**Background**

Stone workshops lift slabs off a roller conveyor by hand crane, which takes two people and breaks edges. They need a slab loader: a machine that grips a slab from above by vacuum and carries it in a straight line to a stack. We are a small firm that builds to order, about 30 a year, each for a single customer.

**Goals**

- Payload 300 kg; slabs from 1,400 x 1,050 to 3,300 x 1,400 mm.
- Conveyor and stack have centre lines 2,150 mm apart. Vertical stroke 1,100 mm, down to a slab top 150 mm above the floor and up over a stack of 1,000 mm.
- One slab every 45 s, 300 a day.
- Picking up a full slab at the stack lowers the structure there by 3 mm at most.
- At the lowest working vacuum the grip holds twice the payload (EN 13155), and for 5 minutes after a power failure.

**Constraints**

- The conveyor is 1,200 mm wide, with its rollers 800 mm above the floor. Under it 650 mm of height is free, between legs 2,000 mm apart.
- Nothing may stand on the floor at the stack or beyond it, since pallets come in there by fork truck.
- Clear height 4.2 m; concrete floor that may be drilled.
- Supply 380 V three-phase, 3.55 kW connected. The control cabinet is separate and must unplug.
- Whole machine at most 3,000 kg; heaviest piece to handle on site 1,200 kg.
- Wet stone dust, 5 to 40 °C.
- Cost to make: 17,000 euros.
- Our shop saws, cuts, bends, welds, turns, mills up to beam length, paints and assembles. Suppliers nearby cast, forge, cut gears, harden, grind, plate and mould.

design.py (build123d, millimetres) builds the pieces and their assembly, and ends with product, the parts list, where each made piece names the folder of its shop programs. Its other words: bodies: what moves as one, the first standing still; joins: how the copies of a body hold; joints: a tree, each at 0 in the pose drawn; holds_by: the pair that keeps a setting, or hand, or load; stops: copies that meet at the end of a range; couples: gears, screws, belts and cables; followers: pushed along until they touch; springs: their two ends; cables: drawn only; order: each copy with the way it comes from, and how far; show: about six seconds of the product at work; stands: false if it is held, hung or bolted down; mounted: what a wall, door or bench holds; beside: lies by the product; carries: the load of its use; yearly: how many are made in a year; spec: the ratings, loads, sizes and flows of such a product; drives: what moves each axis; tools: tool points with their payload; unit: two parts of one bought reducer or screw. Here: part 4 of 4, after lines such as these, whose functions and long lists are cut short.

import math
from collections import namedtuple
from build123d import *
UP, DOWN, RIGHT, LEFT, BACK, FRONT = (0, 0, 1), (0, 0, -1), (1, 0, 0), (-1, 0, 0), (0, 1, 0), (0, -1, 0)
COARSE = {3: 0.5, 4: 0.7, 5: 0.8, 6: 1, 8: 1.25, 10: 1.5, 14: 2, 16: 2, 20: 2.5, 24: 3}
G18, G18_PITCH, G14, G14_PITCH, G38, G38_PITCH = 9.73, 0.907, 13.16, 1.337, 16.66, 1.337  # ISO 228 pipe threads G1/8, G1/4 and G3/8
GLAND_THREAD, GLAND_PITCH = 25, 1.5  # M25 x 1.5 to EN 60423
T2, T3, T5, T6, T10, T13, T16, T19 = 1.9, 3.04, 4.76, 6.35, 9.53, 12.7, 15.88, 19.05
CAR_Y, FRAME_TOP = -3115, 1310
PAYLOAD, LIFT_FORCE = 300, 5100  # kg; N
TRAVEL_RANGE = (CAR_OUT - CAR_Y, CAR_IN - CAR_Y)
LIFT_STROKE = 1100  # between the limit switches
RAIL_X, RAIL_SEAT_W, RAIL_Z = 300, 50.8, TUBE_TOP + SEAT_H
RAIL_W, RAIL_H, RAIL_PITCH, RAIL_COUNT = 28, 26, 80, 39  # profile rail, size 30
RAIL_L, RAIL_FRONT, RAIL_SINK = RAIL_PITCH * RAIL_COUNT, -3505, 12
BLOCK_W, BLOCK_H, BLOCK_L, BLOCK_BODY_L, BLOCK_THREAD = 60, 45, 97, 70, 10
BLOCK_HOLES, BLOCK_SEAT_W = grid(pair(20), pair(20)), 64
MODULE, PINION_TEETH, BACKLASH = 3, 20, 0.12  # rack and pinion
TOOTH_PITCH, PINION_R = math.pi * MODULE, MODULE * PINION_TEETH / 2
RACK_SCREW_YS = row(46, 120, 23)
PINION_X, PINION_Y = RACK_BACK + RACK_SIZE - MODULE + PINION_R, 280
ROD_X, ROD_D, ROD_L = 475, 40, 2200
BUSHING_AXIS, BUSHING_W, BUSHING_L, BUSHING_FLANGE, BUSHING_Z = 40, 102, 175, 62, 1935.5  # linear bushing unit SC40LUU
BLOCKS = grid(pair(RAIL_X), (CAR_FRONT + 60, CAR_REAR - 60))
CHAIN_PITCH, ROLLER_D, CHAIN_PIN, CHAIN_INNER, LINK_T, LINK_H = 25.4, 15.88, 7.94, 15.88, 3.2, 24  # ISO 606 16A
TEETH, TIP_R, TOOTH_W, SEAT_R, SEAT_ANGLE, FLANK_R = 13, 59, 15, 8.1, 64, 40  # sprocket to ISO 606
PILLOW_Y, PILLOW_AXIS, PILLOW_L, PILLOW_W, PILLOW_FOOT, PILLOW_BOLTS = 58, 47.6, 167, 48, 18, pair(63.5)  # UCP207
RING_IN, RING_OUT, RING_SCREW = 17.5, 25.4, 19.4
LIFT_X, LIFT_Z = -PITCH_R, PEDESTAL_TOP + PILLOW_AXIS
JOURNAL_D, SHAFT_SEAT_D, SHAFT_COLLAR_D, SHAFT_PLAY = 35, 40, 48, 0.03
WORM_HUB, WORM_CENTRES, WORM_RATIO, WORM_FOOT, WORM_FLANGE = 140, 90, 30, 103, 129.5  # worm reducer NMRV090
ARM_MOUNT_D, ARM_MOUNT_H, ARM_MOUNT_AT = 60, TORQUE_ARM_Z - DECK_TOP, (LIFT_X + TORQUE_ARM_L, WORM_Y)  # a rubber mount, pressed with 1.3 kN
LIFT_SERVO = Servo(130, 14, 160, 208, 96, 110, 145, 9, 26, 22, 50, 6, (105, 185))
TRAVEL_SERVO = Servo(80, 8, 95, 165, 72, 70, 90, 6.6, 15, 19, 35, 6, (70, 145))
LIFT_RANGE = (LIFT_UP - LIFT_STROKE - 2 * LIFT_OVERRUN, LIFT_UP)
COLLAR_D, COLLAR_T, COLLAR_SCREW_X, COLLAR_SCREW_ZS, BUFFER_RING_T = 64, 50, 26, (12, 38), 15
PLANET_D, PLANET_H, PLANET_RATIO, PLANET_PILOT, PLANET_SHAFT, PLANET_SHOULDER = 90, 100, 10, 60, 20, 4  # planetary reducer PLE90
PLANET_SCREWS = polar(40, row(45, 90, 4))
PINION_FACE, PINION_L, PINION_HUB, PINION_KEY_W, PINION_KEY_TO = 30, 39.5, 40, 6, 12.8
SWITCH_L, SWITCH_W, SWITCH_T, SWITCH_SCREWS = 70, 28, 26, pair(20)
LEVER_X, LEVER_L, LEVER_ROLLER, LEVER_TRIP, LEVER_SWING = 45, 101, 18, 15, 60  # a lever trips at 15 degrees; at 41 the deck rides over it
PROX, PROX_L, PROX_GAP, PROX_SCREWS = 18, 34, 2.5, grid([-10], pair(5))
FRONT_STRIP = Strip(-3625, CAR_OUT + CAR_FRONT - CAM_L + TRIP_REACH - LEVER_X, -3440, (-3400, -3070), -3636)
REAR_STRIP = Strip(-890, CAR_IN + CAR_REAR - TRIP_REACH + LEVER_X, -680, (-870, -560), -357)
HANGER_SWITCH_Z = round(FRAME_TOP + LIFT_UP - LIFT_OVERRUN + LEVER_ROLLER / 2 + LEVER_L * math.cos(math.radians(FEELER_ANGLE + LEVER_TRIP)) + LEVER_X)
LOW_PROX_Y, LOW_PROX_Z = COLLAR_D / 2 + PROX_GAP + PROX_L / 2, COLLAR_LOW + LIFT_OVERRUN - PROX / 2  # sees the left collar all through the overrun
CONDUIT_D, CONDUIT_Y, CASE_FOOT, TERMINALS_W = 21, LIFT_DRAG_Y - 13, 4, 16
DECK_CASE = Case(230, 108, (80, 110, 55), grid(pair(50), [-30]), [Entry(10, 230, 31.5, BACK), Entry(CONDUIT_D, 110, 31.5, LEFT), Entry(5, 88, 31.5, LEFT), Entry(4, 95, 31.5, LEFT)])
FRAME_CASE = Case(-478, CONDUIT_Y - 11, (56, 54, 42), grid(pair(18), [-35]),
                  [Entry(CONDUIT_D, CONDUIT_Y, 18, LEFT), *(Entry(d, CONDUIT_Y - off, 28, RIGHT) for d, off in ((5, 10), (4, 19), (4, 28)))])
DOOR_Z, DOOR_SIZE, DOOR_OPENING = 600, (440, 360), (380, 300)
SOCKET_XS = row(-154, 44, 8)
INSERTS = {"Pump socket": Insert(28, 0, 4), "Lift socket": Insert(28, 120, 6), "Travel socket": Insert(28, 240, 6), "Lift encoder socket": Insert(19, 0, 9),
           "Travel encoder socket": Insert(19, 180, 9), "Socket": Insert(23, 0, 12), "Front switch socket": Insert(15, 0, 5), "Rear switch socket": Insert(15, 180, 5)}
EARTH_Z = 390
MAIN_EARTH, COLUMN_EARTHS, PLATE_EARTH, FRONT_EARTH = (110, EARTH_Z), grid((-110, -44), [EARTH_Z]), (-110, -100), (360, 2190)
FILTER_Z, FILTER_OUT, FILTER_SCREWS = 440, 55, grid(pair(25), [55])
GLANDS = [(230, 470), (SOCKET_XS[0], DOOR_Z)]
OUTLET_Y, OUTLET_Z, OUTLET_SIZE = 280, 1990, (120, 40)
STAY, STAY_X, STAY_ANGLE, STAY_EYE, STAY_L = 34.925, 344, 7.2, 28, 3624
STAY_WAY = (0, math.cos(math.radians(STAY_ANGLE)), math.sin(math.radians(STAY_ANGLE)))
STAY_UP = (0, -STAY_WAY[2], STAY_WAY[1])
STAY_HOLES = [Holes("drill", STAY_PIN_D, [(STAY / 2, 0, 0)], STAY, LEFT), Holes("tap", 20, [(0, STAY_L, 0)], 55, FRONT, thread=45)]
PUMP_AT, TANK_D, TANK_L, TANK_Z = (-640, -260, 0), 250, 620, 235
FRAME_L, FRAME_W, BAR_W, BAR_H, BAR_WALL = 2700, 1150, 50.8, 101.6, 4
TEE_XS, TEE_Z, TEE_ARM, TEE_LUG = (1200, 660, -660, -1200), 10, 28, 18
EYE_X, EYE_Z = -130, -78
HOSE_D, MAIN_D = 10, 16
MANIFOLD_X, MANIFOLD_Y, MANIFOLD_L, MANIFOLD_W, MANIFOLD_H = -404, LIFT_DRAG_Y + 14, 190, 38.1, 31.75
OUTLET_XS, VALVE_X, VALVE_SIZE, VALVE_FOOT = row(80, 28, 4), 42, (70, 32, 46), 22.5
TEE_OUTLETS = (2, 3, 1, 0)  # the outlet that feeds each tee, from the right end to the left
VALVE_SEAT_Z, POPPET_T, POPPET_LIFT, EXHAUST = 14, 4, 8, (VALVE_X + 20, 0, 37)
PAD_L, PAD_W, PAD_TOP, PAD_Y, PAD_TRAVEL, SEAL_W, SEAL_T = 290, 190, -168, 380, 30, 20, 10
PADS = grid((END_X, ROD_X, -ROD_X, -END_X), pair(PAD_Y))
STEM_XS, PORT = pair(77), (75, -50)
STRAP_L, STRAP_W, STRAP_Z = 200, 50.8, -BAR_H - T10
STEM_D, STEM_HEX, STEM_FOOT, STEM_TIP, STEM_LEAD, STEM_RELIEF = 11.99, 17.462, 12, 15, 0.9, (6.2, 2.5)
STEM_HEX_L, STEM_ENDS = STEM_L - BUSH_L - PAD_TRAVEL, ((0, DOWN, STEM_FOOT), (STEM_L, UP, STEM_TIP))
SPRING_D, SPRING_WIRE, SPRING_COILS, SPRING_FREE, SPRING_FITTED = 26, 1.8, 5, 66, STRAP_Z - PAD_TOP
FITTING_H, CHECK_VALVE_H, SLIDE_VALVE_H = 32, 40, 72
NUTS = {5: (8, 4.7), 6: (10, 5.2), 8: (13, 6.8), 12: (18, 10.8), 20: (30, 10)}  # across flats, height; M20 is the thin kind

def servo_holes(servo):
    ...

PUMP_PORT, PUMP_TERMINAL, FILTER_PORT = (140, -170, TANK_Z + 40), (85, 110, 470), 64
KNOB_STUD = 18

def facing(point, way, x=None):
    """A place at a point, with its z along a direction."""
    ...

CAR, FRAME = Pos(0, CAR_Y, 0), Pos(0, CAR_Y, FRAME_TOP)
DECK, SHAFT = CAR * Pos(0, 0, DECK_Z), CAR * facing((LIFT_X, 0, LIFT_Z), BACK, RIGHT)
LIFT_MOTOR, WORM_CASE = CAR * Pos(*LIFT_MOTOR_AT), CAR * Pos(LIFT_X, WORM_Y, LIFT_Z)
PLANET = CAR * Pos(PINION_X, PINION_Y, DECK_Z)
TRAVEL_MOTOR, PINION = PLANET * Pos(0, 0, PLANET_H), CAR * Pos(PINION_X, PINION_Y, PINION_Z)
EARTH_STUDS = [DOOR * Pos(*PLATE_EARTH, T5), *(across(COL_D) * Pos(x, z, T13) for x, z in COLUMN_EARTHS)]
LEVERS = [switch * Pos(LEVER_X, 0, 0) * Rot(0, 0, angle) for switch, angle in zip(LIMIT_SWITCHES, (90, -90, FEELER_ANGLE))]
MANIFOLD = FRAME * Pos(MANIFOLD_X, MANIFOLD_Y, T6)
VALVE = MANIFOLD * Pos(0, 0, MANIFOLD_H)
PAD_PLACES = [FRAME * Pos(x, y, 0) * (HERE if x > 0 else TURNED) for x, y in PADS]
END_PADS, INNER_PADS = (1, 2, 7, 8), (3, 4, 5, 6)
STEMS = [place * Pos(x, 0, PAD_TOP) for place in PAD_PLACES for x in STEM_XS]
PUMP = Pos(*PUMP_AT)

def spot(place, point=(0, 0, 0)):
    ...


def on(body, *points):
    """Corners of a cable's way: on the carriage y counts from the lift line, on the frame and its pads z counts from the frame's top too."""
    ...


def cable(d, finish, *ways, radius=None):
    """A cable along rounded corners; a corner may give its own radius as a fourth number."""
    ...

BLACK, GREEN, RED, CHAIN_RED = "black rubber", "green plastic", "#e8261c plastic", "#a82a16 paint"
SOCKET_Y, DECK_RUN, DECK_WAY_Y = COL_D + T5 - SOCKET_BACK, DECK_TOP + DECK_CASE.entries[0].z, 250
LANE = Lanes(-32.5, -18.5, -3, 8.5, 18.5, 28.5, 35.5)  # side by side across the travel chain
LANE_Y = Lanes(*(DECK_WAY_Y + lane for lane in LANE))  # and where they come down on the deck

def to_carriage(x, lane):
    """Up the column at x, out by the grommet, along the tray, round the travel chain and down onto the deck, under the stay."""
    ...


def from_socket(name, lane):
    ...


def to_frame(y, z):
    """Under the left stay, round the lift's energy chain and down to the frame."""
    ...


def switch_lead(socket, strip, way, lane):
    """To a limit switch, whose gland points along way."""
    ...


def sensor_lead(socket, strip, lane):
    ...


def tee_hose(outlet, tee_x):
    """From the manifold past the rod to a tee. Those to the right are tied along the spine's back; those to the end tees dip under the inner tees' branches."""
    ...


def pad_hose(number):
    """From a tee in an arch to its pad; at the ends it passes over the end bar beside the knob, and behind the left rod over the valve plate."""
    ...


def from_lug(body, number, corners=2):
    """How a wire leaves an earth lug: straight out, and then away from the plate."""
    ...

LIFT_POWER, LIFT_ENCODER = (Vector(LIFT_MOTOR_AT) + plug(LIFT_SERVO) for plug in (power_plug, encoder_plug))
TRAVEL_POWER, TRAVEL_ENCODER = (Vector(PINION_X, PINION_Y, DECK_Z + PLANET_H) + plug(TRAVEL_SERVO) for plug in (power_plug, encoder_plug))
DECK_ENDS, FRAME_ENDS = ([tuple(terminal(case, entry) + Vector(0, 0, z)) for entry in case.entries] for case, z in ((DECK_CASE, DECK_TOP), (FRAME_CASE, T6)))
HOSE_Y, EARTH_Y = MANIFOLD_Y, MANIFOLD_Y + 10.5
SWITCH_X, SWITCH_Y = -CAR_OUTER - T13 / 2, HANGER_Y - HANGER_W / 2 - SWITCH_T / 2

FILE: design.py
# The cabinet stands apart and is left out; its cables plug into the eight coded sockets on the column's back, where no plug fits another's socket.
# Its earth, 10 mm2, is bolted to the column's main terminal and passes no plug. Plug plate, beam with tray, carriage and frame are bonded from the column by wires,
# on bare spots under toothed washers; each motor has an earth core in its power cable too.
# Rail 380 V three-phase, 16 A, from the cabinet's isolator through the stop contactor, with a breaker for each driver and for the pump:
#   lift servo, 6 A rated and 17 A peak: driver 1 with braking resistor, lift socket, 4 x 2.5 mm2; its encoder: lift encoder socket
#   travel servo, 3.7 A rated and 11 A peak: driver 2 with braking resistor, travel socket, 4 x 1.5 mm2; its encoder: travel encoder socket
#   vacuum pump, 2 A: its own starter ahead of the stop contactor, so that a stop keeps the vacuum, pump socket, 4 x 1.5 mm2
# Rail 24 V DC, 5 A, fused, from the cabinet's supply:
#   lift brake, 1 A, and travel brake, 0.5 A: each driver's brake output through the safety relay, two more cores in each power cable
#   vacuum valve (latching, 0.3 A), vacuum switch and slab sensor: PLC, 12-pole socket, by both terminal boxes
#   top limit and bottom proximity switches: driver 1's inhibit inputs and the safety relay, 12-pole socket, each by its own entry of the carriage's box
#   limit switches at the beam's ends: driver 2's inhibit inputs and the safety relay; home switches: PLC; each on its own lead to the front or rear switch socket
#   horn and red lamp on the cabinet: PLC
# The stop button, the cell's light curtain and the limit switches open the safety relay. Both drivers brake at once; half a second later the contactor cuts them
# and both spring brakes fall in, as they do when the supply fails. From full speed with the payload the travel stops within 100, the lift within 35.
# The PLC lifts only beyond -60 kPa. Should the vacuum fall to -50 kPa it sounds the horn, stops the travel and sets the slab down.
# It stops lowering when driver 1's torque drops, before the chain goes slack, and travels only with the pads above conveyor and base.
# It never runs lift and travel together, which keeps within the supply, and a slab travels only with the frame within 25 of its top switch, by the lift's encoder.
CABLES = [
    cable(13, BLACK, from_socket("Lift socket", LANE.lift),
          on("carriage", (LIFT_POWER.X, LANE_Y.lift, DECK_RUN), (LIFT_POWER.X, LANE_Y.lift, 2270), (LIFT_POWER.X, LIFT_POWER.Y, 2400), tuple(LIFT_POWER))),
    cable(8, BLACK, from_socket("Lift encoder socket", LANE.lift_encoder),
          on("carriage", (LIFT_ENCODER.X, LANE_Y.lift_encoder, DECK_RUN), (LIFT_ENCODER.X, LANE_Y.lift_encoder, LIFT_ENCODER.Z, 60), tuple(LIFT_ENCODER))),
    cable(10, BLACK, from_socket("Travel socket", LANE.travel), on("carriage", (40, LANE_Y.travel, DECK_RUN), (-30, PINION_Y, DECK_RUN), (TRAVEL_POWER.X, PINION_Y, DECK_RUN), tuple(TRAVEL_POWER))),
    cable(8, BLACK, from_socket("Travel encoder socket", LANE.travel_encoder),
          on("carriage", (120, LANE_Y.travel_encoder, DECK_RUN), (20, 335, DECK_RUN), (TRAVEL_ENCODER.X, 335, DECK_RUN + 20), (TRAVEL_ENCODER.X, 335, TRAVEL_ENCODER.Z), tuple(TRAVEL_ENCODER))),
    cable(10, BLACK, from_socket("Socket", LANE.signals), on("carriage", (DECK_CASE.x, LANE_Y.signals, DECK_RUN), DECK_ENDS[0])),
    cable(CONDUIT_D, BLACK, on("carriage", DECK_ENDS[1], (-130, *DECK_ENDS[1][1:]), (-305, CONDUIT_Y, DECK_RUN)), to_frame(CONDUIT_Y, FRAME_ENDS[0][2]), on("frame", FRAME_ENDS[0])),
    cable(5, BLACK, switch_lead("Front switch socket", FRONT_STRIP, -1, -6)),
    cable(5, BLACK, switch_lead("Rear switch socket", REAR_STRIP, 1, 6)),
    cable(4, BLACK, sensor_lead("Front switch socket", FRONT_STRIP, -6)),
    cable(4, BLACK, sensor_lead("Rear switch socket", REAR_STRIP, 6)),
    cable(5, BLACK, on("carriage", DECK_ENDS[2], (SWITCH_X, *DECK_ENDS[2][1:]), (SWITCH_X, DECK_ENDS[2][1], 1760), (SWITCH_X - 16, DECK_ENDS[2][1], 1710), (SWITCH_X - 16, SWITCH_Y + 4, 1640),
                       (SWITCH_X, SWITCH_Y, 1590), (SWITCH_X, SWITCH_Y, HANGER_SWITCH_Z + SWITCH_L / 2 + 12))),
    cable(4, BLACK, on("carriage", DECK_ENDS[3], (-ROD_X, *DECK_ENDS[3][1:]), (-ROD_X, DECK_ENDS[3][1], LOW_PROX_Z + PROX / 2), (-ROD_X, LOW_PROX_Y + PROX_L / 2, LOW_PROX_Z + PROX / 2))),
    cable(5, BLACK, on("frame", FRAME_ENDS[1], (-425, *FRAME_ENDS[1][1:]), (MANIFOLD_X + VALVE_X, MANIFOLD_Y - 44, 72), (MANIFOLD_X + VALVE_X, MANIFOLD_Y - VALVE_SIZE[1] / 2, 72))),
    cable(4, BLACK, on("frame", FRAME_ENDS[2], (-430, *FRAME_ENDS[2][1:]), (-370, MANIFOLD_Y - 49, 38), (-215, MANIFOLD_Y - 49, 42),
                       (MANIFOLD_X + MANIFOLD_L + 30, MANIFOLD_Y - 49, 22), (MANIFOLD_X + MANIFOLD_L + 30, MANIFOLD_Y - 14, 22))),
    cable(4, BLACK, on("frame", FRAME_ENDS[3], (-215, *FRAME_ENDS[3][1:]), (EYE_X, 70, 20), (EYE_X, 70, -38), (EYE_X, BAR_W / 2 + PROX / 2, -44), (EYE_X, BAR_W / 2 + PROX / 2, EYE_Z + PROX_L / 2))),
    cable(12, BLACK, on("base", (SOCKET_XS[0], SOCKET_Y, DOOR_Z), (SOCKET_XS[0], -150, DOOR_Z), (-440, -150, PUMP_TERMINAL[2]), spot(PUMP, PUMP_TERMINAL)), radius=80),
    cable(4, GREEN, from_lug("base", 0, 3), on("base", (PLATE_EARTH[0], 470, DOOR_Z - 80), (PLATE_EARTH[0], 470, EARTH_Z + 70)), from_lug("base", 1, 3)[::-1]),
    cable(4, GREEN, from_lug("base", 2, 3), on("base", (COLUMN_EARTHS[1][0], OUTLET_Y + LANE.earth, DOOR_Z - 100)), to_carriage(COLUMN_EARTHS[1][0], LANE.earth),
          on("carriage", (310, LANE_Y.earth, DECK_RUN)), from_lug("carriage", 5)[::-1]),
    cable(4, GREEN, from_lug("base", 3, 3), from_lug("base", 4, 3)[::-1]),
    cable(4, GREEN, from_lug("carriage", 6), to_frame(EARTH_Y, 50), from_lug("frame", 7)[::-1]),
    # Vacuum: tank, filter, both energy chains, a non-return valve, the 3/2 valve and the manifold, then four tees and the pads; the valve lets air in through its silencer to release.
    # The four inner pads lie open to the manifold, so the vacuum switch reads them. A vacuum saving valve in each of the two outlets to the end pads shuts off a leak there.
    # At -50 kPa a pad holds 1875 N: the four inner pads alone hold 2.3 times the payload as it speeds up.
    cable(MAIN_D, RED, on("base", spot(PUMP, PUMP_PORT), (-400, PUMP_AT[1] + PUMP_PORT[1], PUMP_PORT[2]), (-190, -170, 255), (-170, -FILTER_OUT, FILTER_Z), (-FILTER_PORT, -FILTER_OUT, FILTER_Z)), radius=85),
    cable(MAIN_D, RED, on("base", (FILTER_PORT, -FILTER_OUT, FILTER_Z), (135, -FILTER_OUT, FILTER_Z), (135, -160, 270), (GLANDS[0][0], -320, 320, 75), (GLANDS[0][0], -180, GLANDS[0][1], 90),
                          (GLANDS[0][0], OUTLET_Y + LANE.hose, GLANDS[0][1])),
          to_carriage(GLANDS[0][0], LANE.hose), on("carriage", (120, LANE_Y.hose, DECK_RUN), (20, 200, DECK_RUN), (-205, 200, DECK_RUN), (-300, HOSE_Y, DECK_RUN)), to_frame(HOSE_Y, T6 + MANIFOLD_H / 2),
          on("frame", (MANIFOLD_X - CHECK_VALVE_H, HOSE_Y, T6 + MANIFOLD_H / 2))),
    *(cable(HOSE_D, RED, tee_hose(outlet, x), radius=45) for outlet, x in zip(TEE_OUTLETS, TEE_XS)),
    *(cable(HOSE_D, RED, pad_hose(number)) for number in range(1, len(PADS) + 1)),
    cable(LINK_H - 4, CHAIN_RED, on("carriage", (0, 0, LIFT_Z + 100)), on("frame", (0, 0, LIFT_Z + LINK_H / 2 - FRAME_TOP))),
]

# ================================================================ pieces
GREY, CARRIAGE_RED, ORANGE, ZINC = "#43484d paint", "#e2402a paint", "#f5420f paint", "zinc steel"
S235, C45 = "mild steel S235", "steel C45"


def made(names, finish, material=S235):
    return {name: {"folder": name.lower().replace(" ", "_"), "material": material, "finish": finish} for name in names.split(", ")}


def standard(**sizes):
    return {name.replace("_", " "): {"bought": size} for name, size in sizes.items()}


def unit(bought, finish, grams, material="steel", threads=()):
    return {"bought": bought, "finish": finish, "grams": grams, "material": material, **({"threads": list(threads)} if threads else {})}


def thread(d, start, way, length, male=False, pitch=None):
    return {"male": male, "d": d, "pitch": pitch or COARSE[d], "from": list(start), "to": list(Vector(start) + Vector(way) * length)}


RAIL_SET, PILLOW_UNIT, PUMP_SET = "linear guide HGR30 x 3120 with HGH30CA blocks", "pillow block bearing UCP207", "vacuum pump set 380 V 0.75 kW with 28 l tank and check valve"
LIFT_GEAR, TRAVEL_GEAR = "worm gear reducer NMRV090 30:1, 410 N m, with servo flange", "planetary reducer PLE90 10:1"
LIFT_DRIVE = "AC servo motor 130 frame 380 V 1.8 kW 11.5 N m 1500 rpm with 24 V brake of 19 N m and multi-turn encoder"
TRAVEL_DRIVE = "AC servo motor 80 frame 380 V 1 kW 3.18 N m 3000 rpm with 24 V brake of 3.2 N m and absolute encoder"
ROLLER_CHAIN, HAND_VALVE = "roller chain ISO 606 16A-1, 56 kN, with connecting links", "hand slide valve HSV-08 G1/4 with push-in 10"
LEVER_SWITCH, TOP_SWITCH = "limit switch 24 V 5 A with sprung roller lever", "limit switch 24 V 5 A with sprung roller lever, set slanting"
PLAIN_FITTING = "straight push-in fitting G1/4 for tube 10"
SOLENOID_VALVE = "latching 3/2 vacuum solenoid valve 24 V 7 W for a sub-base, with its seals"
LARGE_CASE, SMALL_CASE = (f"junction box {' x '.join(map(str, case.size))} IP65 with terminal strip and membrane entries" for case in (DECK_CASE, FRAME_CASE))
PIPE_END, PANEL_THREAD = [thread(G14, (0, 0, 0), DOWN, 9, True, G14_PITCH)], [thread(GLAND_THREAD, (0, 0, 0), DOWN, 8, True, GLAND_PITCH)]
SOCKET_KINDS = {28: "power socket 630 V 20 A", 23: "signal socket 60 V 5 A", 19: "screened encoder socket 30 V 2 A", 15: "sensor socket 60 V 4 A"}

PIECES = {
    **made("Base side, Base end, Base cross, Column seat, Front foot, Side foot, Front lug, Side lug, Column foot, Column front, Column back, Column left, Column right, Diaphragm, "
           "Column cap, Stay block, Plug plate, Root flange, Left beam, Right beam, Nose plate, Knee, Rail seat, Rack seat, Stay lug, End stop, Tray foot, Tray arm, Chain box, Box floor, Box lug, "
           "Chain stripper, Tail boss", GREY),
    **made("Stay", GREY, "structural steel S355"),
    **made("Front strip, Rear strip, Manifold", "aluminium", "aluminium 6061-T6"),
    **made("Tray", "#b4c3cc zinc steel", "galvanised steel DX51D"),
    **made("Tray splice, Drive mount, End washer, Hub washer", ZINC),
    **made("Deck, Right side, Left side, Lower tie, Pedestal, Pedestal bar, Arm post, Arm, Arm gusset, Deck upright, Sensor tab, Switch hanger, Top bar, Torque arm", CARRIAGE_RED),
    **made("Guard band, Front cheek, Rear cheek, Long bar, End bar, Spine, Cross bar, Sleeve, Rod socket, Valve plate, Frame upright, Saddle, Strap", ORANGE),
    **made("Pinion, Lift shaft, Sprocket", "blackened steel", C45),
    **made("Chain anchor", ORANGE, C45),
    **made("Chain keeper, Pinion guard", "white plastic", "acetal (POM)"),

    **made("Chain stop", CHAIN_RED, C45),
    **made("Pad plate", ORANGE, "aluminium 6061-T6"),
    **made("Pad seal", BLACK, "foam"),
    **made("Pad rest", BLACK, "rubber NBR"),
    **made("Pad spring", "blackened steel", "spring steel"),
    **made("Stem", "blackened steel", C45),
    **standard(Foot_washer="ISO7089 M20", Foot_bolt="ISO4017 M20x45", Plate_screw="ISO4762 M6x16", Earth_stud="ISO4762 M6x25", Earth_screw="ISO4762 M6x10", Earth_nut="ISO4032 M6", Filter_screw="ISO4762 M6x16",
               Root_dowel="ISO2338 16x36", Root_washer="ISO7089 M16", Root_bolt="ISO4762 M16x40", Stay_washer="ISO7089 M20", Stay_nut="ISO4035 M20", Stay_bolt="ISO4017 M20x100",
               Rail_screw="ISO4762 M8x25", Rack_screw="ISO4762 M8x30", Stop_screw="ISO4762 M8x100", Strip_screw="ISO4762 M5x12", Switch_screw="ISO4762 M4x30", Sensor_screw="ISO4762 M3x22",
               Tray_foot_bolt="ISO4017 M8x16", Tray_screw="ISO7380 M6x8", Shoe_screw="ISO10642 M5x12", Shoe_nut="ISO4032 M5", Chain_foot_screw="ISO7380 M6x10",
               Block_screw="ISO4762 M8x30", Tie_screw="ISO4762 M8x30", Hanger_screw="ISO4762 M6x25", Bushing_screw="ISO4762 M8x75", Box_screw="ISO4762 M5x10", Reducer_screw="ISO10642 M6x20",
               Travel_motor_screw="ISO4762 M6x20", Pinion_screw="ISO4762 M6x16", Pinion_guard_screw="ISO4762 M6x45", Mount_washer="ISO7089 M8", Mount_screw="ISO4762 M8x30",
               Sprocket_screw="ISO4026 M8x10", Pillow_washer="ISO7089 M14", Pillow_bolt="ISO4017 M14x35", Reducer_washer="ISO7089 M12", Reducer_nut="ISO7040 M12", Reducer_bolt="ISO10642 M12x55",
               Lift_motor_screw="ISO4762 M8x25", Keeper_screw="ISO7380 M6x16", Guard_screw="ISO4762 M6x16", Lug_screw="ISO4762 M6x20", Rod_bolt="ISO4762 M16x140", Spine_washer="ISO7089 M16",
               Spine_bolt="ISO4762 M16x130", Collar_screw="ISO4762 M6x20", Top_bolt="ISO4017 M16x35", Manifold_screw="ISO4762 M5x40", Valve_screw="ISO4762 M4x30", Tee_screw="ISO4762 M4x10",
               Saddle_screw="ISO4762 M6x16", Bush_screw="ISO4762 M4x10", Stem_nut="ISO7040 M8", Arm_screw="ISO4762 M10x25", Hub_screw="ISO4762 M10x35", Main_earth_bolt="ISO4017 M8x16"),
    "Floor anchor": unit("chemical anchor stud M24 with nut and washer", ZINC, 340),
    "Weld nut": unit("weld nut DIN 929 M8", ORANGE, 5, threads=[thread(8, (0, 0, 0), UP, NUTS[8][1])]),
    "Diamond pin": unit("hardened and ground dowel pin 16 m6 x 36, relieved to a diamond", "steel", 42),
    "Stay pin": unit("clevis pin 20 h11 x 70 with head and circlip groove", ZINC, 198),
    "Stay clip": {**unit("circlip DIN 471 20 x 1.2", "blackened steel", 1.4, "spring steel"), "flexible": True},
    "Sprocket key": unit("parallel key DIN 6885 A 12x8x50", "steel", 36),
    "Wheel key": unit("parallel key DIN 6885 A 10x8x80", "steel", 49),
    "Rail": unit(RAIL_SET, "steel", 13950),
    "Rail block": unit(RAIL_SET, "steel", 880, threads=[thread(8, (x, y, BLOCK_H), DOWN, BLOCK_THREAD) for x, y in BLOCK_HOLES]),
    "Rack": unit("gear rack module 3, 29 x 29, hardened", "blackened steel", 15500),
    "Buffer": unit("rubber buffer 50 x 50 with M10 stud", BLACK, 145, "rubber", [thread(10, (0, 0, 0), DOWN, 10, True)]),
    "Lift buffer": unit("polyurethane buffer 25 x 25 with M6 stud", BLACK, 20, "TPU", [thread(6, (0, 0, 0), DOWN, 6, True)]),
    "Buffer ring": unit("polyurethane buffer ring 39 x 60 x 15", BLACK, 28, "TPU"),
    "Arm mount": unit("rubber mount 60 x 50 with M10 stud and nut", BLACK, 230, "rubber", [thread(10, (0, 0, 0), DOWN, 10, True), thread(10, (0, 0, ARM_MOUNT_H), DOWN, 15)]),
    "Guide rod": unit("linear shaft 40 h6 x 2200, hardened and chromed, ends tapped M16", "chrome", 21600, threads=[thread(16, (0, 0, 0), UP, 36), thread(16, (0, 0, ROD_L), DOWN, 36)]),
    "Rod bushing": unit("linear ball bushing unit SC40LUU with wipers", "#d9d9d2 aluminium", 3100, "aluminium"),
    "Rod collar": unit("wide clamp collar 40 x 64 x 50", "steel", 720, threads=[thread(6, (COLLAR_SCREW_X, 1, z), BACK, 14) for z in COLLAR_SCREW_ZS]),
    "Stem bush": unit("long linear ball bushing with centre flange LMHC12LUU", "blackened steel", 100),
    "Pillow block": unit(PILLOW_UNIT, CARRIAGE_RED, 1400, "cast iron"),
    "Pillow ring": unit(PILLOW_UNIT, "steel", 330, threads=[thread(8, (JOURNAL_D / 2, 0, RING_SCREW), RIGHT, 6, pitch=1)]),
    "Ring screw": unit("set screw M8 x 1 x 8 with knurled cup point", "blackened steel", 2.5, threads=[thread(8, (0, 0, 0), DOWN, 8, True, 1)]),
    "Lift reducer": unit(LIFT_GEAR, "#c9ccd0 paint", 8500, "aluminium", [thread(8, (WORM_CENTRES + x, y, WORM_FLANGE), DOWN, 14) for x, y in servo_holes(LIFT_SERVO)]),
    "Lift worm": unit(LIFT_GEAR, "steel", 1500),
    "Lift wheel": unit(LIFT_GEAR, "bronze", 4000, "bronze"),
    "Lift motor": unit(LIFT_DRIVE, "#17181a paint", 8300),
    "Lift rotor": unit(LIFT_DRIVE, "steel", 2600),
    "Travel reducer": unit(TRAVEL_GEAR, "#2a2c30 paint", 2500, threads=[*(thread(6, (x, y, 0), UP, 14) for x, y in PLANET_SCREWS), *(thread(6, (x, y, PLANET_H), DOWN, 15) for x, y in servo_holes(TRAVEL_SERVO))]),
    "Travel sun": unit(TRAVEL_GEAR, "steel", 200),
    "Travel output": unit(TRAVEL_GEAR, "steel", 800, threads=[thread(6, (0, 0, 1 - PLANET_SHOULDER - PINION_L), UP, 16)]),
    "Travel motor": unit(TRAVEL_DRIVE, "#17181a paint", 2900),
    "Travel rotor": unit(TRAVEL_DRIVE, "steel", 650),
    "Lift chain": unit(ROLLER_CHAIN, CHAIN_RED, 2400),
    "Chain tail": unit(ROLLER_CHAIN, CHAIN_RED, 3700),
    "Travel energy chain": unit("energy chain 38 x 78, pitch 66, 30 links", "black plastic", 2800, "PA6-GF30"),
    "Lift energy chain": unit("energy chain 38 x 54, pitch 66, 36 links", "black plastic", 2930, "PA6-GF30"),
    "Travel chain shoe": unit("end bracket for energy chain 38 x 78", "black plastic", 60, "PA6-GF30"),
    "Lift chain shoe": unit("end bracket for energy chain 38 x 54", "black plastic", 50, "PA6-GF30"),
    "Limit switch": unit(LEVER_SWITCH, "#a9adb0 paint", 140, "zinc"),
    "Switch lever": unit(LEVER_SWITCH, "steel", 45),
    "Top limit switch": unit(TOP_SWITCH, "#a9adb0 paint", 140, "zinc"),
    "Switch feeler": unit(TOP_SWITCH, "steel", 45),
    "Proximity switch": unit("inductive proximity switch SN04 24 V", "#f08a1c plastic", 25, "ABS"),
    "Slab sensor": unit("diffuse photoelectric sensor 24 V, 300 mm", "black plastic", 25, "ABS"),
    "Carriage terminal box": unit(LARGE_CASE, "#3a3c40 plastic", 140, "ABS"),
    "Carriage terminals": unit(LARGE_CASE, "nickel", 160, "brass"),
    "Frame terminal box": unit(SMALL_CASE, "black plastic", 50, "ABS"),
    "Frame terminals": unit(SMALL_CASE, "nickel", 55, "brass"),
    "Pinion guard washer": unit("large washer ISO 7093 M6", ZINC, 2.8),
    "Block washer": unit("heavy washer DIN 7349 8.4", ZINC, 9),
    "Stem washer": unit("large washer ISO 7093 M8", "blackened steel", 6.2),
    "Main earth washer": unit("toothed lock washer DIN 6797 A 8.4", ZINC, 0.9),
    "Main earth lug": unit("crimp ring terminal M8 for 10 mm2", "nickel", 6, "copper"),
    "Earth lock washer": unit("toothed lock washer DIN 6797 A 6.4", ZINC, 0.5),
    "Earth lug": unit("crimp ring terminal M6 for 2.5 mm2", "nickel", 2.5, "copper"),
    "Lead grommet": unit("grommet 12 for cable 5", BLACK, 1.5, "rubber"),
    "Root grommet": unit("grommet 40 with bore 26", BLACK, 20, "rubber"),
    "Tail pin": unit("hardened dowel pin 5/16 x 2 inch", "steel", 20),
    "Stop pin": unit("hardened dowel pin 5/16 x 3 inch", "steel", 29),
    **{name: unit(f"{SOCKET_KINDS[i.barrel]}, {i.poles} poles, barrel {i.barrel}, keyed at {i.key} degrees, M25, IP67", "zinc", 60, "zinc", PANEL_THREAD) for name, i in INSERTS.items()},
    "Gland": unit("cable gland M25 x 1.5", "black plastic", 20, "PA6", [thread(GLAND_THREAD, (0, 0, 0), DOWN, 12, True, GLAND_PITCH)]),
    "Grommet": unit("oval grommet 120 x 40", BLACK, 35, "rubber"),
    "Pump tank": unit(PUMP_SET, "#1a2a80 paint", 14000),
    "Vacuum pump": unit(PUMP_SET, "#17181a paint", 16000, "aluminium"),
    "Pump wheel": unit(PUMP_SET, BLACK, 450, "rubber"),
    "Vacuum filter": unit("vacuum filter with water trap, push-in 16", "#2c3550 paint", 700, "aluminium"),
    "Vacuum valve": unit(SOLENOID_VALVE, "black plastic", 280, "aluminium", [thread(G18, EXHAUST, LEFT, 8, pitch=G18_PITCH)]),
    "Valve poppet": unit(SOLENOID_VALVE, "steel", 7, "stainless steel"),
    "Silencer": unit("sintered silencer G1/8", "bronze", 9, "bronze", [thread(G18, (0, 0, 0), DOWN, 6, True, G18_PITCH)]),
    "Vacuum switch": unit("vacuum switch 24 V G1/4 with gauge display and two outputs, set to -60 and -50 kPa", "black plastic", 60, "PBT-GF30", PIPE_END),
    "Inlet fitting": unit("vacuum non-return valve G3/8 with push-in 16", "nickel", 75, "brass", [thread(G38, (0, 0, 0), DOWN, 9, True, G38_PITCH)]),
    "Outlet fitting": unit("vacuum saving valve G1/4 with push-in 10, shuts at 80 l/min", "nickel", 38, "brass", PIPE_END),
    "Inner outlet fitting": unit(PLAIN_FITTING, "nickel", 38, "brass", PIPE_END),
    "Pad fitting": unit(PLAIN_FITTING, "nickel", 38, "brass", PIPE_END),
    "Slide valve": unit(HAND_VALVE, "nickel", 95, "brass", PIPE_END),
    "Valve sleeve": unit(HAND_VALVE, "#0f9ac4 paint", 40, "aluminium"),
    "Tee": unit("push-in tee for tube 10, with lug", "white plastic", 20, "PBT-GF30"),
    "Hose tie": unit("cable tie 5 x 350", "white plastic", 2, "PA6"),
    "Spine tie": unit("cable tie 5 x 370", "white plastic", 2, "PA6"),
    "Star knob": unit("star knob 40 with stud M8 x 18", "#3a1418 plastic", 30, "bakelite", [thread(8, (0, 0, 0), DOWN, KNOB_STUD, True)]),
}
PIECES["Stay"]["threads"] = [thread(20, (0, STAY_L, 0), FRONT, STAY_HOLES[1].thread)]
PIECES["Stem"]["threads"] = [thread(8, (0, 0, z + way[2] * STEM_RELIEF[1]), way, length - STEM_RELIEF[1], True) for z, way, length in STEM_ENDS]
PIECES["Pad plate"]["threads"] = [thread(8, (x, 0, 0), UP, T13) for x in STEM_XS]


# ================================================================ bodies, joins and the order of assembly
def of(name, last=1, first=1):
    """The names of a piece's copies, from first to last."""
    return [f"{name}-{k}" for k in range(first, last + 1)]


def ones(names):
    return [f"{name}-1" for name in names.split(", ")]


def both(name, pad):
    """The two copies that belong to one pad."""
    return of(name, 2 * pad, 2 * pad - 1)


def joined(kind, first, second):
    return [[a, b, kind] for a in first for b in second]


def paired(kind, first, second):
    return [[a, b, kind] for a, b in zip(first, second)]


def put(names, way=None, travel=150):
    return {"put": names, **({"from": list(way), "travel": travel} if way else {})}


def lead(names, *moves):
    """Put in by several straight moves, each a direction and a length, listed from the place outward."""
    return {"put": names, "path": [list(Vector(way) * length) for way, length in moves]}


def built(name, steps, way, travel):
    """A group that is built aside, and then put in."""
    return [{"group": name, "steps": steps}, put([f"@{name}"], way, travel)]


PAD_NUMBERS, LEVER_NAMES = range(1, len(PADS) + 1), ("front lever", "rear lever")
OUTLET_FITTINGS = [*of("Outlet fitting", 2), *of("Inner outlet fitting", 2)]


def bond(k):
    """Washer, lug and screw of an earth point, by its screw's number; the studs' washers and lugs come before them."""
    return [f"Earth lock washer-{k + len(EARTH_STUDS)}", f"Earth lug-{k + len(EARTH_STUDS)}", f"Earth screw-{k}"]


def pad_port(pad):
    return [f"{name}-{END_PADS.index(pad) + 1}" for name in ("Slide valve", "Valve sleeve")] if pad in END_PADS else [f"Pad fitting-{INNER_PADS.index(pad) + 1}"]


BODIES = {
    "base": ["Column foot-1"],
    "carriage": [*ones("Deck, Right side, Left side, Lower tie, Chain box, Box floor, Arm post, Arm, Arm gusset, Deck upright, Sensor tab, Switch hanger, Carriage terminal box, "
                       "Carriage terminals, Top limit switch, Drive mount, Travel reducer, Travel motor, Lift reducer, Lift motor, Torque arm, Arm mount, Arm screw, Chain tail, "
                       "Tail pin, Pinion guard, Guard band, Front cheek, Rear cheek, Chain keeper, Travel energy chain, Lift energy chain"),
                 *of("Rail block", 4), *of("Block washer", 16), *of("Block screw", 16), *of("Tie screw", 10), *of("Pedestal", 2), *of("Pedestal bar", 2), *of("Hanger screw", 2),
                 *of("Rod bushing", 2), *of("Bushing screw", 8), *of("Box screw", 2), *of("Switch screw", 6, 5), "Proximity switch-3", *of("Sensor screw", 6, 5),
                 *of("Chain foot screw", 4), *of("Reducer screw", 4), *of("Travel motor screw", 4), *of("Mount washer", 4), *of("Mount screw", 4), *of("Pillow block", 2),
                 *of("Pillow washer", 4), *of("Pillow bolt", 4), *of("Reducer bolt", 4), *of("Reducer washer", 4), *of("Reducer nut", 4), *of("Pinion guard washer", 2),
                 *of("Pinion guard screw", 2), *of("Lift motor screw", 4), *of("Keeper screw", 2), *of("Guard screw", 2), *of("Box lug", 2), *of("Lug screw", 2),
                 *of("Chain stripper", 2), *of("Tail boss", 2), *of("Lift buffer", 2), *bond(3), *bond(4)],
    "travel pinion": ones("Travel output, Pinion, End washer, Pinion screw"),
    "travel rotor": ones("Travel rotor, Travel sun"),
    "lift shaft": [*ones("Lift shaft, Sprocket key, Wheel key, Sprocket, Sprocket screw, Lift wheel, Hub washer, Hub screw"), *of("Pillow ring", 2), *of("Ring screw", 2)],
    "lift rotor": ones("Lift rotor, Lift worm"),
    "frame": [*ones("Spine, Valve plate, Frame upright, Chain anchor, Top bar, Lift chain, Chain stop, Manifold, Vacuum valve, Silencer, Vacuum switch, Inlet fitting, "
                    "Frame terminal box, Frame terminals, Slab sensor, Lift chain shoe, Sleeve, Spine bolt"),
              *bond(5), *of("Rod socket", 2), *of("Rod bolt", 2), *of("Buffer ring", 2), *of("Stop pin", 2), *of("Spine tie", 2), *of("Bush screw", 32),
              *of("Long bar", 2), *of("End bar", 2), *of("Cross bar", 4), *of("Guide rod", 2), *of("Spine washer", 3), *of("Rod collar", 2), *of("Collar screw", 4),
              *of("Top bolt", 2), *of("Manifold screw", 2), *of("Valve screw", 2), *OUTLET_FITTINGS, *of("Tee", 4), *of("Tee screw", 4), *of("Hose tie", 4),
              *of("Box screw", 4, 3), *of("Sensor screw", 8, 7), *of("Shoe screw", 4, 3), *of("Saddle", 8), *of("Weld nut", 8), *of("Star knob", 8), *of("Strap", 8), *of("Saddle screw", 16), *of("Stem bush", 16)],
    **{name: [lever] for name, lever in zip(LEVER_NAMES, of("Switch lever", 2))}, "feeler": ["Switch feeler-1"], "poppet": ["Valve poppet-1"],
    **{f"pad {k}": [f"Pad plate-{k}", f"Pad seal-{k}", f"Pad rest-{k}", *both("Stem", k), *both("Pad spring", k), *both("Stem washer", k), *both("Stem nut", k), *pad_port(k)] for k in PAD_NUMBERS},
}

WALLS, BEAMS = ones("Column left, Column right"), ones("Right beam, Left beam")
# The welds are MAG fillet and butt welds. Spine and rod bolts, stems, and the screws of pinion, sprocket, hub and torque arm go in with thread locker, pipe threads with sealant.
JOINS = [
    *joined("weld", of("Base side", 2), [*of("Base end", 2), "Base cross-1"]), *paired("weld", of("Column seat", 2), ["Base cross-1", "Base end-2"]),
    *paired("weld", of("Front foot", 2), of("Front lug", 2)), *paired("weld", of("Side foot", 6), of("Side lug", 6)), *joined("weld", of("Front lug", 2), ["Base end-1"]),
    *joined("weld", of("Side lug", 3), ["Base side-1"]), *joined("weld", of("Side lug", 6, 4), ["Base side-2"]),
    *joined("weld", ones("Column foot, Column cap"), [*WALLS, *ones("Column front, Column back")]), *joined("weld", WALLS, ones("Column front, Column back")),
    *joined("weld", of("Diaphragm", 3), [*WALLS, "Column front-1"]), *joined("weld", of("Stay block", 2), ["Column cap-1"]),
    *joined("press", ones("Root dowel, Diamond pin, Root grommet"), ["Column front-1"]), ["Grommet-1", "Column right-1", "press"], *joined("press", of("Lead grommet", 4), ["Right beam-1"]),
    *joined("weld", BEAMS, ones("Root flange, Nose plate")), *paired("weld", of("Knee", 2), BEAMS), *joined("weld", of("Knee", 2), ["Root flange-1"]),
    *paired("weld", of("Rail seat", 2), BEAMS),
    ["Rack seat-1", "Left beam-1", "weld"], *joined("weld", of("Stay lug", 4), ["Nose plate-1"]), *joined("weld", of("Stay lug", 2), BEAMS[:1]), *joined("weld", of("Stay lug", 4, 3), BEAMS[1:]),
    ["Tray arm-1", "Tray foot-1", "weld"], ["Tray arm-2", "Right beam-1", "weld"],
    ["Tray-1", "Tray-2", "weld"],  # both walls, butt welded: the zinc is ground off first, and the seam is dressed and coated with zinc paint; the splice keeps the floors flush
    *joined("weld", ["Deck-1"], [*ones("Right side, Left side"), *of("Pedestal", 2)]), *paired("weld", of("Pedestal", 2), of("Pedestal bar", 2)),
    *joined("weld", ["Chain box-1"], ["Box floor-1", *of("Box lug", 2), *of("Chain stripper", 2), *of("Tail boss", 2)]),
    *joined("press", ["Tail pin-1"], ["Chain box-1", *of("Tail boss", 2)]), *joined("press", of("Stop pin", 2), ["Chain stop-1"]), ["Lift chain-1", "Chain anchor-1", "linked"],
    *paired("press", of("Buffer ring", 2), of("Guide rod", 2)),
    *joined("weld", ["Arm post-1"], ones("Right side, Arm, Arm gusset")), ["Arm gusset-1", "Arm-1", "weld"],
    *joined("weld", ones("Sensor tab, Deck upright"), ["Left side-1"]), *joined("weld", ["Guard band-1"], ones("Front cheek, Rear cheek")),
    *joined("weld", of("End bar", 2), [*of("Long bar", 2), "Spine-1"]), *joined("weld", ["Spine-1"], [*of("Cross bar", 4), *of("Rod socket", 2), "Sleeve-1"]),
    *paired("weld", of("Cross bar", 4), of("Long bar", 2) * 2),
    *joined("weld", ["Valve plate-1"], ["Cross bar-3", "Frame upright-1"]), *paired("clamp", of("Rod collar", 2), of("Guide rod", 2)),
    *joined("tie", [*of("Hose tie", 4), *of("Spine tie", 2)], ["Spine-1"]),
    *paired("weld", of("Weld nut", 8), of("Saddle", 8)), *paired("glue", of("Pad seal", 8), of("Pad plate", 8)), *paired("glue", of("Pad rest", 8), of("Pad plate", 8)),
]


def pad_steps(k):
    plunger = [put([f"Pad plate-{k}"]), put([f"Pad seal-{k}", f"Pad rest-{k}"], DOWN, 30), put(both("Stem", k), UP, 30), put(pad_port(k), UP, 30), put(both("Pad spring", k), UP, 100),
               put([f"Strap-{k}"], UP, 80), put(both("Stem bush", k), UP, 90), put(of("Bush screw", 4 * k, 4 * k - 3), UP, 60), put(both("Stem washer", k), UP, 30), put(both("Stem nut", k), UP, 30)]
    return [*built(f"saddle {k}", [put([f"Saddle-{k}"]), put([f"Weld nut-{k}"], UP, 20)], UP, 130), *built(f"pad unit {k}", plunger, DOWN, 100),
            put(both("Saddle screw", k), UP, 130), put([f"Star knob-{k}"], UP, 40)]


ORDER = [
    put(["Base side-1"]), put([*of("Base end", 2), "Base cross-1"], LEFT, 200), put(["Base side-2"], LEFT, 200), put(of("Column seat", 2), UP),
    put([*of("Front lug", 2), *of("Side lug", 6)], UP, 250), put(of("Front foot", 2), FRONT), put(of("Side foot", 3), RIGHT), put(of("Side foot", 6, 4), LEFT), put(of("Floor anchor", 8), UP, 400),
    *built("column", [put(["Column foot-1"]), put(["Column front-1"], UP), put(WALLS, UP), put(of("Diaphragm", 3), BACK, 600), put(["Column back-1"], BACK), put(["Column cap-1"], UP),
                      put(of("Stay block", 2), UP), put(ones("Root dowel, Diamond pin"), FRONT, 40)], UP, 200),
    put(of("Foot washer", 10), UP, 30), put(of("Foot bolt", 10), UP, 80), put(["Root grommet-1"], FRONT, 40),
    *built("beam", [put(["Root flange-1"]), put(BEAMS, FRONT), put(["Nose plate-1"], FRONT), put(of("Knee", 2), DOWN, 400), put(["Rack seat-1"], UP), put(["Tray arm-2"], UP),
                    put(of("Rail seat", 2), UP), put(of("Stay lug", 4), UP),
                    put([*of("Rail", 2), "Rack-1"], UP), put([*of("Rail screw", 2 * RAIL_COUNT), *of("Rack screw", len(RACK_SCREW_YS))], UP, 60),
                    *(lead([f"Rail block-{k}", f"Rail block-{k + 2}"], (BACK, RAIL_FRONT + RAIL_L + BLOCK_L - CAR_Y - BLOCKS[k - 1][1]), (UP, 150)) for k in (1, 2))], FRONT, 200),
    *(lead(of(name, last, first), (FRONT, 60), *onward) for name in ("Root washer", "Root bolt")
      for first, last, onward in ((1, 6, [(UP, 600)]), (7, 8, [(DOWN, 400)]), (9, 10, [(LEFT, 250), (FRONT, 800)]), (11, 12, [(RIGHT, 250), (FRONT, 800)]))),
    *built("carriage unit", [
        put(["Deck-1"]), put(["Right side-1"], RIGHT), put(["Left side-1"], LEFT), put(ones("Sensor tab, Deck upright"), LEFT),
        put(of("Pedestal", 2), UP), put(of("Pedestal bar", 2), UP), put(["Arm post-1"], RIGHT), put(["Arm-1"], UP), put(["Arm gusset-1"], RIGHT, 250),
        *built("box", [put(["Chain box-1"]), put(["Box floor-1"], DOWN), put(of("Box lug", 2), UP), put([*of("Chain stripper", 2), *of("Tail boss", 2)], UP)], DOWN, 500),
        put(of("Lug screw", 2), DOWN, 400), put(of("Lift buffer", 2), DOWN, 30),
        put(["Rod bushing-1"], RIGHT), put(["Rod bushing-2"], LEFT), put(of("Bushing screw", 4), RIGHT, 90), put(of("Bushing screw", 8, 5), LEFT, 90),
        *built("sprocket shaft", [put(["Lift shaft-1"]), put(["Sprocket key-1"], RIGHT, 30), put(["Sprocket-1"], FRONT), put(["Sprocket screw-1"], RIGHT, 60),
                                  put(["Pillow block-1", "Pillow ring-1"], BACK, 200), put(["Pillow block-2", "Pillow ring-2"], FRONT), put(["Wheel key-1"], RIGHT, 30)], UP, 150),
        put(of("Pillow washer", 4), UP, 30), put(of("Pillow bolt", 4), UP, 60), put(of("Ring screw", 2), RIGHT, 30), put(["Arm mount-1"], UP, 40),
        *built("lift gear", [put(ones("Lift reducer, Lift worm, Lift wheel")), put(["Torque arm-1"], DOWN, 30),
                             *(put(of(name, first + 1, first), way, 60) for name in ("Reducer washer", "Reducer nut") for first, way in ((1, LEFT), (3, RIGHT))),
                             put(of("Reducer bolt", 4), DOWN, 80)], BACK, 300),
        put(["Hub washer-1"], BACK, 30), put(["Hub screw-1"], BACK, 60), put(["Arm screw-1"], UP, 40), put(ones("Lift motor, Lift rotor"), UP), put(of("Lift motor screw", 4), UP, 60),
        *built("travel drive", [put(ones("Travel reducer, Travel sun, Travel output")), put(["Drive mount-1"], DOWN, 60), put(of("Reducer screw", 4), DOWN, 40), put(["Pinion-1"], DOWN, 60),
                                put(["End washer-1"], DOWN, 20), put(["Pinion screw-1"], DOWN, 30), put(["Pinion guard-1"], DOWN, 60), put(of("Pinion guard washer", 2), DOWN, 20),
                                put(of("Pinion guard screw", 2), DOWN, 60), put(ones("Travel motor, Travel rotor"), UP, 60), put(of("Travel motor screw", 4), UP, 40)], BACK, 200),
        put(of("Mount washer", 4), UP, 20), put(of("Mount screw", 4), UP, 50)], UP, 500),
    put(of("Block washer", 16), UP, 20), put(of("Block screw", 16), UP, 50), put(["Lower tie-1"], DOWN), put(of("Tie screw", 10), DOWN, 50),
    put(of("Stay", 2), STAY_UP), put(["Stay pin-1"], RIGHT, 80), put(["Stay pin-2"], LEFT, 80),
    *(put([f"{name}-{k}"], way, 30) for name in ("Stay washer", "Stay clip") for k, way in ((1, LEFT), (2, RIGHT))), put(of("Stay nut", 2), STAY_UP, 60), put(of("Stay bolt", 2), STAY_WAY, 120),
    put(of("End stop", 4), UP), put(of("Stop screw", 16), UP, 120), put(of("Buffer", 2), BACK, 30), put(of("Buffer", 4, 3), FRONT, 30),
    *built("ladder", [put(["Spine-1"]), put(["Sleeve-1"], UP), put(of("Cross bar", 4), UP), put(of("Rod socket", 2), UP), put(["End bar-1"], RIGHT), put(["End bar-2"], LEFT),
                      put(["Long bar-1"], BACK), put(["Long bar-2"], FRONT), put(["Valve plate-1"], UP), put(["Frame upright-1"], UP)], DOWN, 300),
    put(of("Guide rod", 2), UP, 1000), put(["Chain anchor-1"], UP, 100), put(of("Spine washer", 3), DOWN, 20), put(["Spine bolt-1", *of("Rod bolt", 2)], DOWN, 160),
    put(of("Buffer ring", 2), UP, 600), put(of("Rod collar", 2), UP, 600), put(of("Collar screw", 2), FRONT, 50), put(of("Collar screw", 4, 3), BACK, 50),
    put(["Top bar-1"], UP), put(of("Top bolt", 2), UP, 60),
    {"put": ones("Lift chain, Chain tail"), "in_place": "threaded"}, put(["Tail pin-1"], FRONT, 100),
    lead(["Chain stop-1"], (RIGHT, 60), (FRONT, 300), (UP, 300)), lead(of("Stop pin", 2), (FRONT, 300), (UP, 300)),
    *built("guard", [put(["Guard band-1"]), put(["Front cheek-1"], FRONT), put(["Rear cheek-1"], BACK), put(["Chain keeper-1"], DOWN, 300), put(of("Keeper screw", 2), BACK, 30)], UP, 350),
    put(of("Guard screw", 2), UP, 400),
    *(step for k in PAD_NUMBERS for step in pad_steps(k)),
    *built("valve block", [put(["Manifold-1"]), put(["Inlet fitting-1"], LEFT, 30), put(OUTLET_FITTINGS, FRONT, 30), put(["Vacuum switch-1"], RIGHT, 30), put(ones("Vacuum valve, Valve poppet"), UP, 30),
                           put(of("Valve screw", 2), UP, 50), put(["Silencer-1"], RIGHT, 30)], UP, 150),
    put(of("Manifold screw", 2), UP, 60), put(of("Tee", 4), UP), put(of("Tee screw", 4), UP, 30), {"put": [*of("Hose tie", 4), *of("Spine tie", 2)], "in_place": "tied"},
    put(ones("Carriage terminal box, Carriage terminals, Frame terminal box, Frame terminals"), UP, 100), put(of("Box screw", 4), UP, 70), put(["Slab sensor-1"], BACK, 50), put(of("Sensor screw", 8, 7), BACK, 40),
    put(ones("Front strip, Rear strip"), RIGHT, 20), put(of("Strip screw", 4), RIGHT, 20), put([*of("Lead grommet", 4), *of("Limit switch", 2), *of("Switch lever", 2), *of("Proximity switch", 2)], RIGHT, 60),
    put([*of("Switch screw", 4), *of("Sensor screw", 4)], RIGHT, 50),
    put(["Proximity switch-3"], UP, 40), put(of("Sensor screw", 6, 5), UP, 40),
    put(["Switch hanger-1"], LEFT), put(of("Hanger screw", 2), LEFT, 40), lead(ones("Top limit switch, Switch feeler"), (FRONT, 2), (RIGHT, 100)), put(of("Switch screw", 6, 5), FRONT, 50),
    *built("tray bracket", [put(["Tray foot-1"]), put(["Tray arm-1"], UP)], FRONT, 100), put(of("Tray foot bolt", 2), FRONT, 40),
    *built("cable tray", [put(["Tray-1"]), put(["Tray-2"], BACK)], RIGHT, 200), put(["Tray splice-1"], DOWN), put(of("Tray screw", 8), UP, 120),
    put(["Travel chain shoe-1"], UP), put(of("Shoe screw", 2), UP, 120), put(of("Shoe nut", 2), DOWN, 30), put(["Lift chain shoe-1"], RIGHT, 60), put(of("Shoe screw", 4, 3), RIGHT, 60),
    {"put": ones("Travel energy chain, Lift energy chain"), "in_place": "threaded"}, put(of("Chain foot screw", 2), UP, 60), put(of("Chain foot screw", 4, 3), RIGHT, 60),
    put(["Grommet-1"], RIGHT, 40), put([*of("Gland", 2), "Vacuum filter-1"], FRONT), put(of("Filter screw", 2), FRONT, 40),
    put(of("Earth stud", 3, 2), BACK, 40), *(put(of(name, 3, 2), FRONT, 30) for name in ("Earth lock washer", "Earth lug", "Earth nut")),
    *(put([name], BACK, 30) for name in ones("Main earth washer, Main earth lug, Main earth bolt")),
    *built("plugs", [put(["Plug plate-1"]), put(ones(", ".join([*INSERTS, "Earth stud"])), BACK, 40), *(put([name], FRONT, 30) for name in ones("Earth lock washer, Earth lug, Earth nut"))], BACK, 100),
    put(of("Plate screw", 6), BACK, 40), *(put([name], FRONT, 30) for name in bond(1)), *(put(list(names), UP, 600) for names in zip(bond(2), bond(3), bond(4))),
    *(put([name], UP, 30) for name in bond(5)),
    put([*ones("Pump tank, Vacuum pump"), *of("Pump wheel", 2)], LEFT, 400),
]

TO_PADS = spot(MANIFOLD, (OUTLET_XS[-1], -MANIFOLD_W / 2 - 10, MANIFOLD_H / 2))

product = {
    "name": "Single-column vacuum slab loader, 300 kg",
    "yearly": 30,
    "pieces": PIECES,
    "bodies": BODIES,
    "joins": JOINS,
    "joints": [
        {"name": "travel", "type": "slide", "on": "base", "moves": "carriage", "at": [0, CAR_Y, RAIL_Z + RAIL_H], "axis": BACK, "range": TRAVEL_RANGE},
        {"name": "lift", "type": "slide", "on": "carriage", "moves": "frame", "at": [0, CAR_Y, BUSHING_Z], "axis": UP, "range": LIFT_RANGE},
        {"name": "travel pinion", "type": "hinge", "on": "carriage", "moves": "travel pinion", "at": spot(PLANET), "axis": UP},
        {"name": "travel rotor", "type": "hinge", "on": "carriage", "moves": "travel rotor", "at": spot(TRAVEL_MOTOR), "axis": UP},
        {"name": "lift shaft", "type": "hinge", "on": "carriage", "moves": "lift shaft", "at": spot(SHAFT, (0, 0, PILLOW_Y)), "axis": BACK},
        {"name": "lift rotor", "type": "hinge", "on": "carriage", "moves": "lift rotor", "at": spot(LIFT_MOTOR), "axis": UP},
        *({"name": name, "type": "hinge", "on": body, "moves": name, "at": spot(place, (0, 0, SWITCH_T - 8)), "axis": axis, "range": [0, LEVER_SWING]}
          for name, body, place, axis in zip((*LEVER_NAMES, "feeler"), ("base", "base", "carriage"), LEVERS, (RIGHT, LEFT, FRONT))),
        {"name": "valve", "type": "slide", "on": "frame", "moves": "poppet", "at": spot(VALVE, (VALVE_X, 0, VALVE_SIZE[2])), "axis": UP, "range": [0, POPPET_LIFT],
         "holds_by": ones("Vacuum valve, Valve poppet")},
        *({"name": f"pad {k}", "type": "slide", "on": "frame", "moves": f"pad {k}", "at": spot(PAD_PLACES[k - 1], (0, 0, STRAP_Z)), "axis": UP, "range": [0, PAD_TRAVEL]} for k in PAD_NUMBERS),
    ],
    "stops": [
        {"joint": "travel", "at": TRAVEL_RANGE[0], "between": ["Deck-1", "Buffer-1"]}, {"joint": "travel", "at": TRAVEL_RANGE[1], "between": ["Deck-1", "Buffer-3"]},
        {"joint": "lift", "at": LIFT_RANGE[0], "between": ["Buffer ring-1", "Rod bushing-1"]}, {"joint": "lift", "at": LIFT_RANGE[1], "between": ["Chain stop-1", "Lift buffer-1"]},
        *({"joint": f"pad {k}", "at": at, "between": [f"{name}-{2 * k}", f"Stem bush-{2 * k}"]} for k in PAD_NUMBERS for at, name in ((0, "Stem washer"), (PAD_TRAVEL, "Stem"))),
    ],
    "couples": [
        {"follows": "travel pinion", "drive": "travel", "ratio": 360 / (PINION_TEETH * TOOTH_PITCH), "between": ["Pinion-1", "Rack-1"]},
        {"follows": "travel rotor", "drive": "travel pinion", "ratio": PLANET_RATIO, "between": ["Travel sun-1", "Travel output-1"], "unit": True},
        {"follows": "lift shaft", "drive": "lift", "ratio": -360 / (TEETH * CHAIN_PITCH), "between": ["Sprocket-1", "Lift chain-1"]},
        {"follows": "lift rotor", "drive": "lift shaft", "ratio": WORM_RATIO, "between": ["Lift worm-1", "Lift wheel-1"], "unit": True},
    ],
    "followers": [*({"joint": name, "between": [lever, "Deck-1"], "toward": -1} for name, lever in zip(LEVER_NAMES, of("Switch lever", 2))),
                  {"joint": "feeler", "between": ["Switch feeler-1", "Spine-1"], "toward": -1}],
    "drives": [
        # 3.18 N m x 10 x 0.95 on a pinion of radius 30; three times that at peak. 3000 rpm would give 942 mm/s.
        # It ramps at 0.5 m/s2, which asks 470 N with the payload and loads a row of the rods' bushings with 1 kN (rated 2.2 kN).
        # Its driver is limited to 1200 N, and its brake gives as much: 1.6 m/s2, 80 mm from full speed, and at most 3.2 kN a row (4 kN static).
        {"joint": "travel", "by": ["Travel motor-1", "Travel rotor-1"], "rated": 1000, "peak": 3000, "speed": 500, "brake": True},
        # 11.5 N m x 30 x 0.8 on a sprocket of radius 53; the driver is limited to twice that. 1500 rpm give 275 mm/s.
        # Frame and payload ask 4.9 kN, or 258 N m of the reducer's 410: a service factor of 1.6, and 1.45 while they speed up at 1 m/s2.
        {"joint": "lift", "by": ["Lift motor-1", "Lift rotor-1"], "rated": LIFT_FORCE, "peak": 2 * LIFT_FORCE, "speed": 250, "brake": True},
    ],
    "tools": [{"on": "Spine-1", "at": spot(FRAME, (0, 0, PAD_TOP - T13 - SEAL_T)), "payload_kg": PAYLOAD}],
    "springs": [{"copy": f"Pad spring-{k + 1}", "from": [f"pad {k // 2 + 1}", spot(stem)], "to": ["frame", spot(stem, (0, 0, SPRING_FITTED))]} for k, stem in enumerate(STEMS)],
    "cables": CABLES,
    "order": ORDER,
    "show": [
        {"move": {"travel": 2150}, "seconds": 1.6},
        {"move": {"lift": -270}, "seconds": 0.6},
        {"move": {"lift": -290, **{f"pad {k}": 20 for k in PAD_NUMBERS}}, "seconds": 0.3},
        {"move": {"valve": POPPET_LIFT}, "seconds": 0.1},
        {"move": {"lift": -270, **{f"pad {k}": 0 for k in PAD_NUMBERS}}, "seconds": 0.2},
        {"move": {"lift": 40}, "seconds": 0.5},
        {"move": {"travel": -90}, "seconds": 1.6},
        {"move": {"lift": -815}, "seconds": 1},
        {"move": {"valve": 0}, "seconds": 0.1},
        {"move": {"lift": 0}, "seconds": 0.8},
        {"move": {"travel": 0}, "seconds": 0.2},
    ],
    "stands": False,
    "mounted": [*of("Floor anchor", 8), *of("Front foot", 2), *of("Side foot", 6)],
    "beside": ["Pump tank-1"],  # the pump set stands on its own wheels, joined by hose and cable only
    "carries": [{"on": of("Pad plate", len(PADS)), "newtons": round(PAYLOAD * 9.81)}],
    "spec": {
        "grams": 2500000,
        "volts": 380, "watts": 3550,
        "work": [{"drive": "lift", "by": "motor", "out": "lift", "travel": LIFT_STROKE, "newtons": round(PAYLOAD * 9.81), "rated": LIFT_FORCE}],
        "flows": [{"of": "air", "bar": 0.6, "in": TO_PADS, "out": spot(MANIFOLD, (-10, 0, MANIFOLD_H / 2)), "open": {"valve": POPPET_LIFT}, "shut": {"valve": 0}, "bore": 4},
                  {"of": "air", "bar": 0.6, "in": spot(VALVE * facing(EXHAUST, RIGHT), (0, 0, 10)), "out": TO_PADS, "open": {"valve": 0}, "shut": {"valve": POPPET_LIFT}, "bore": 4}],
    },
}
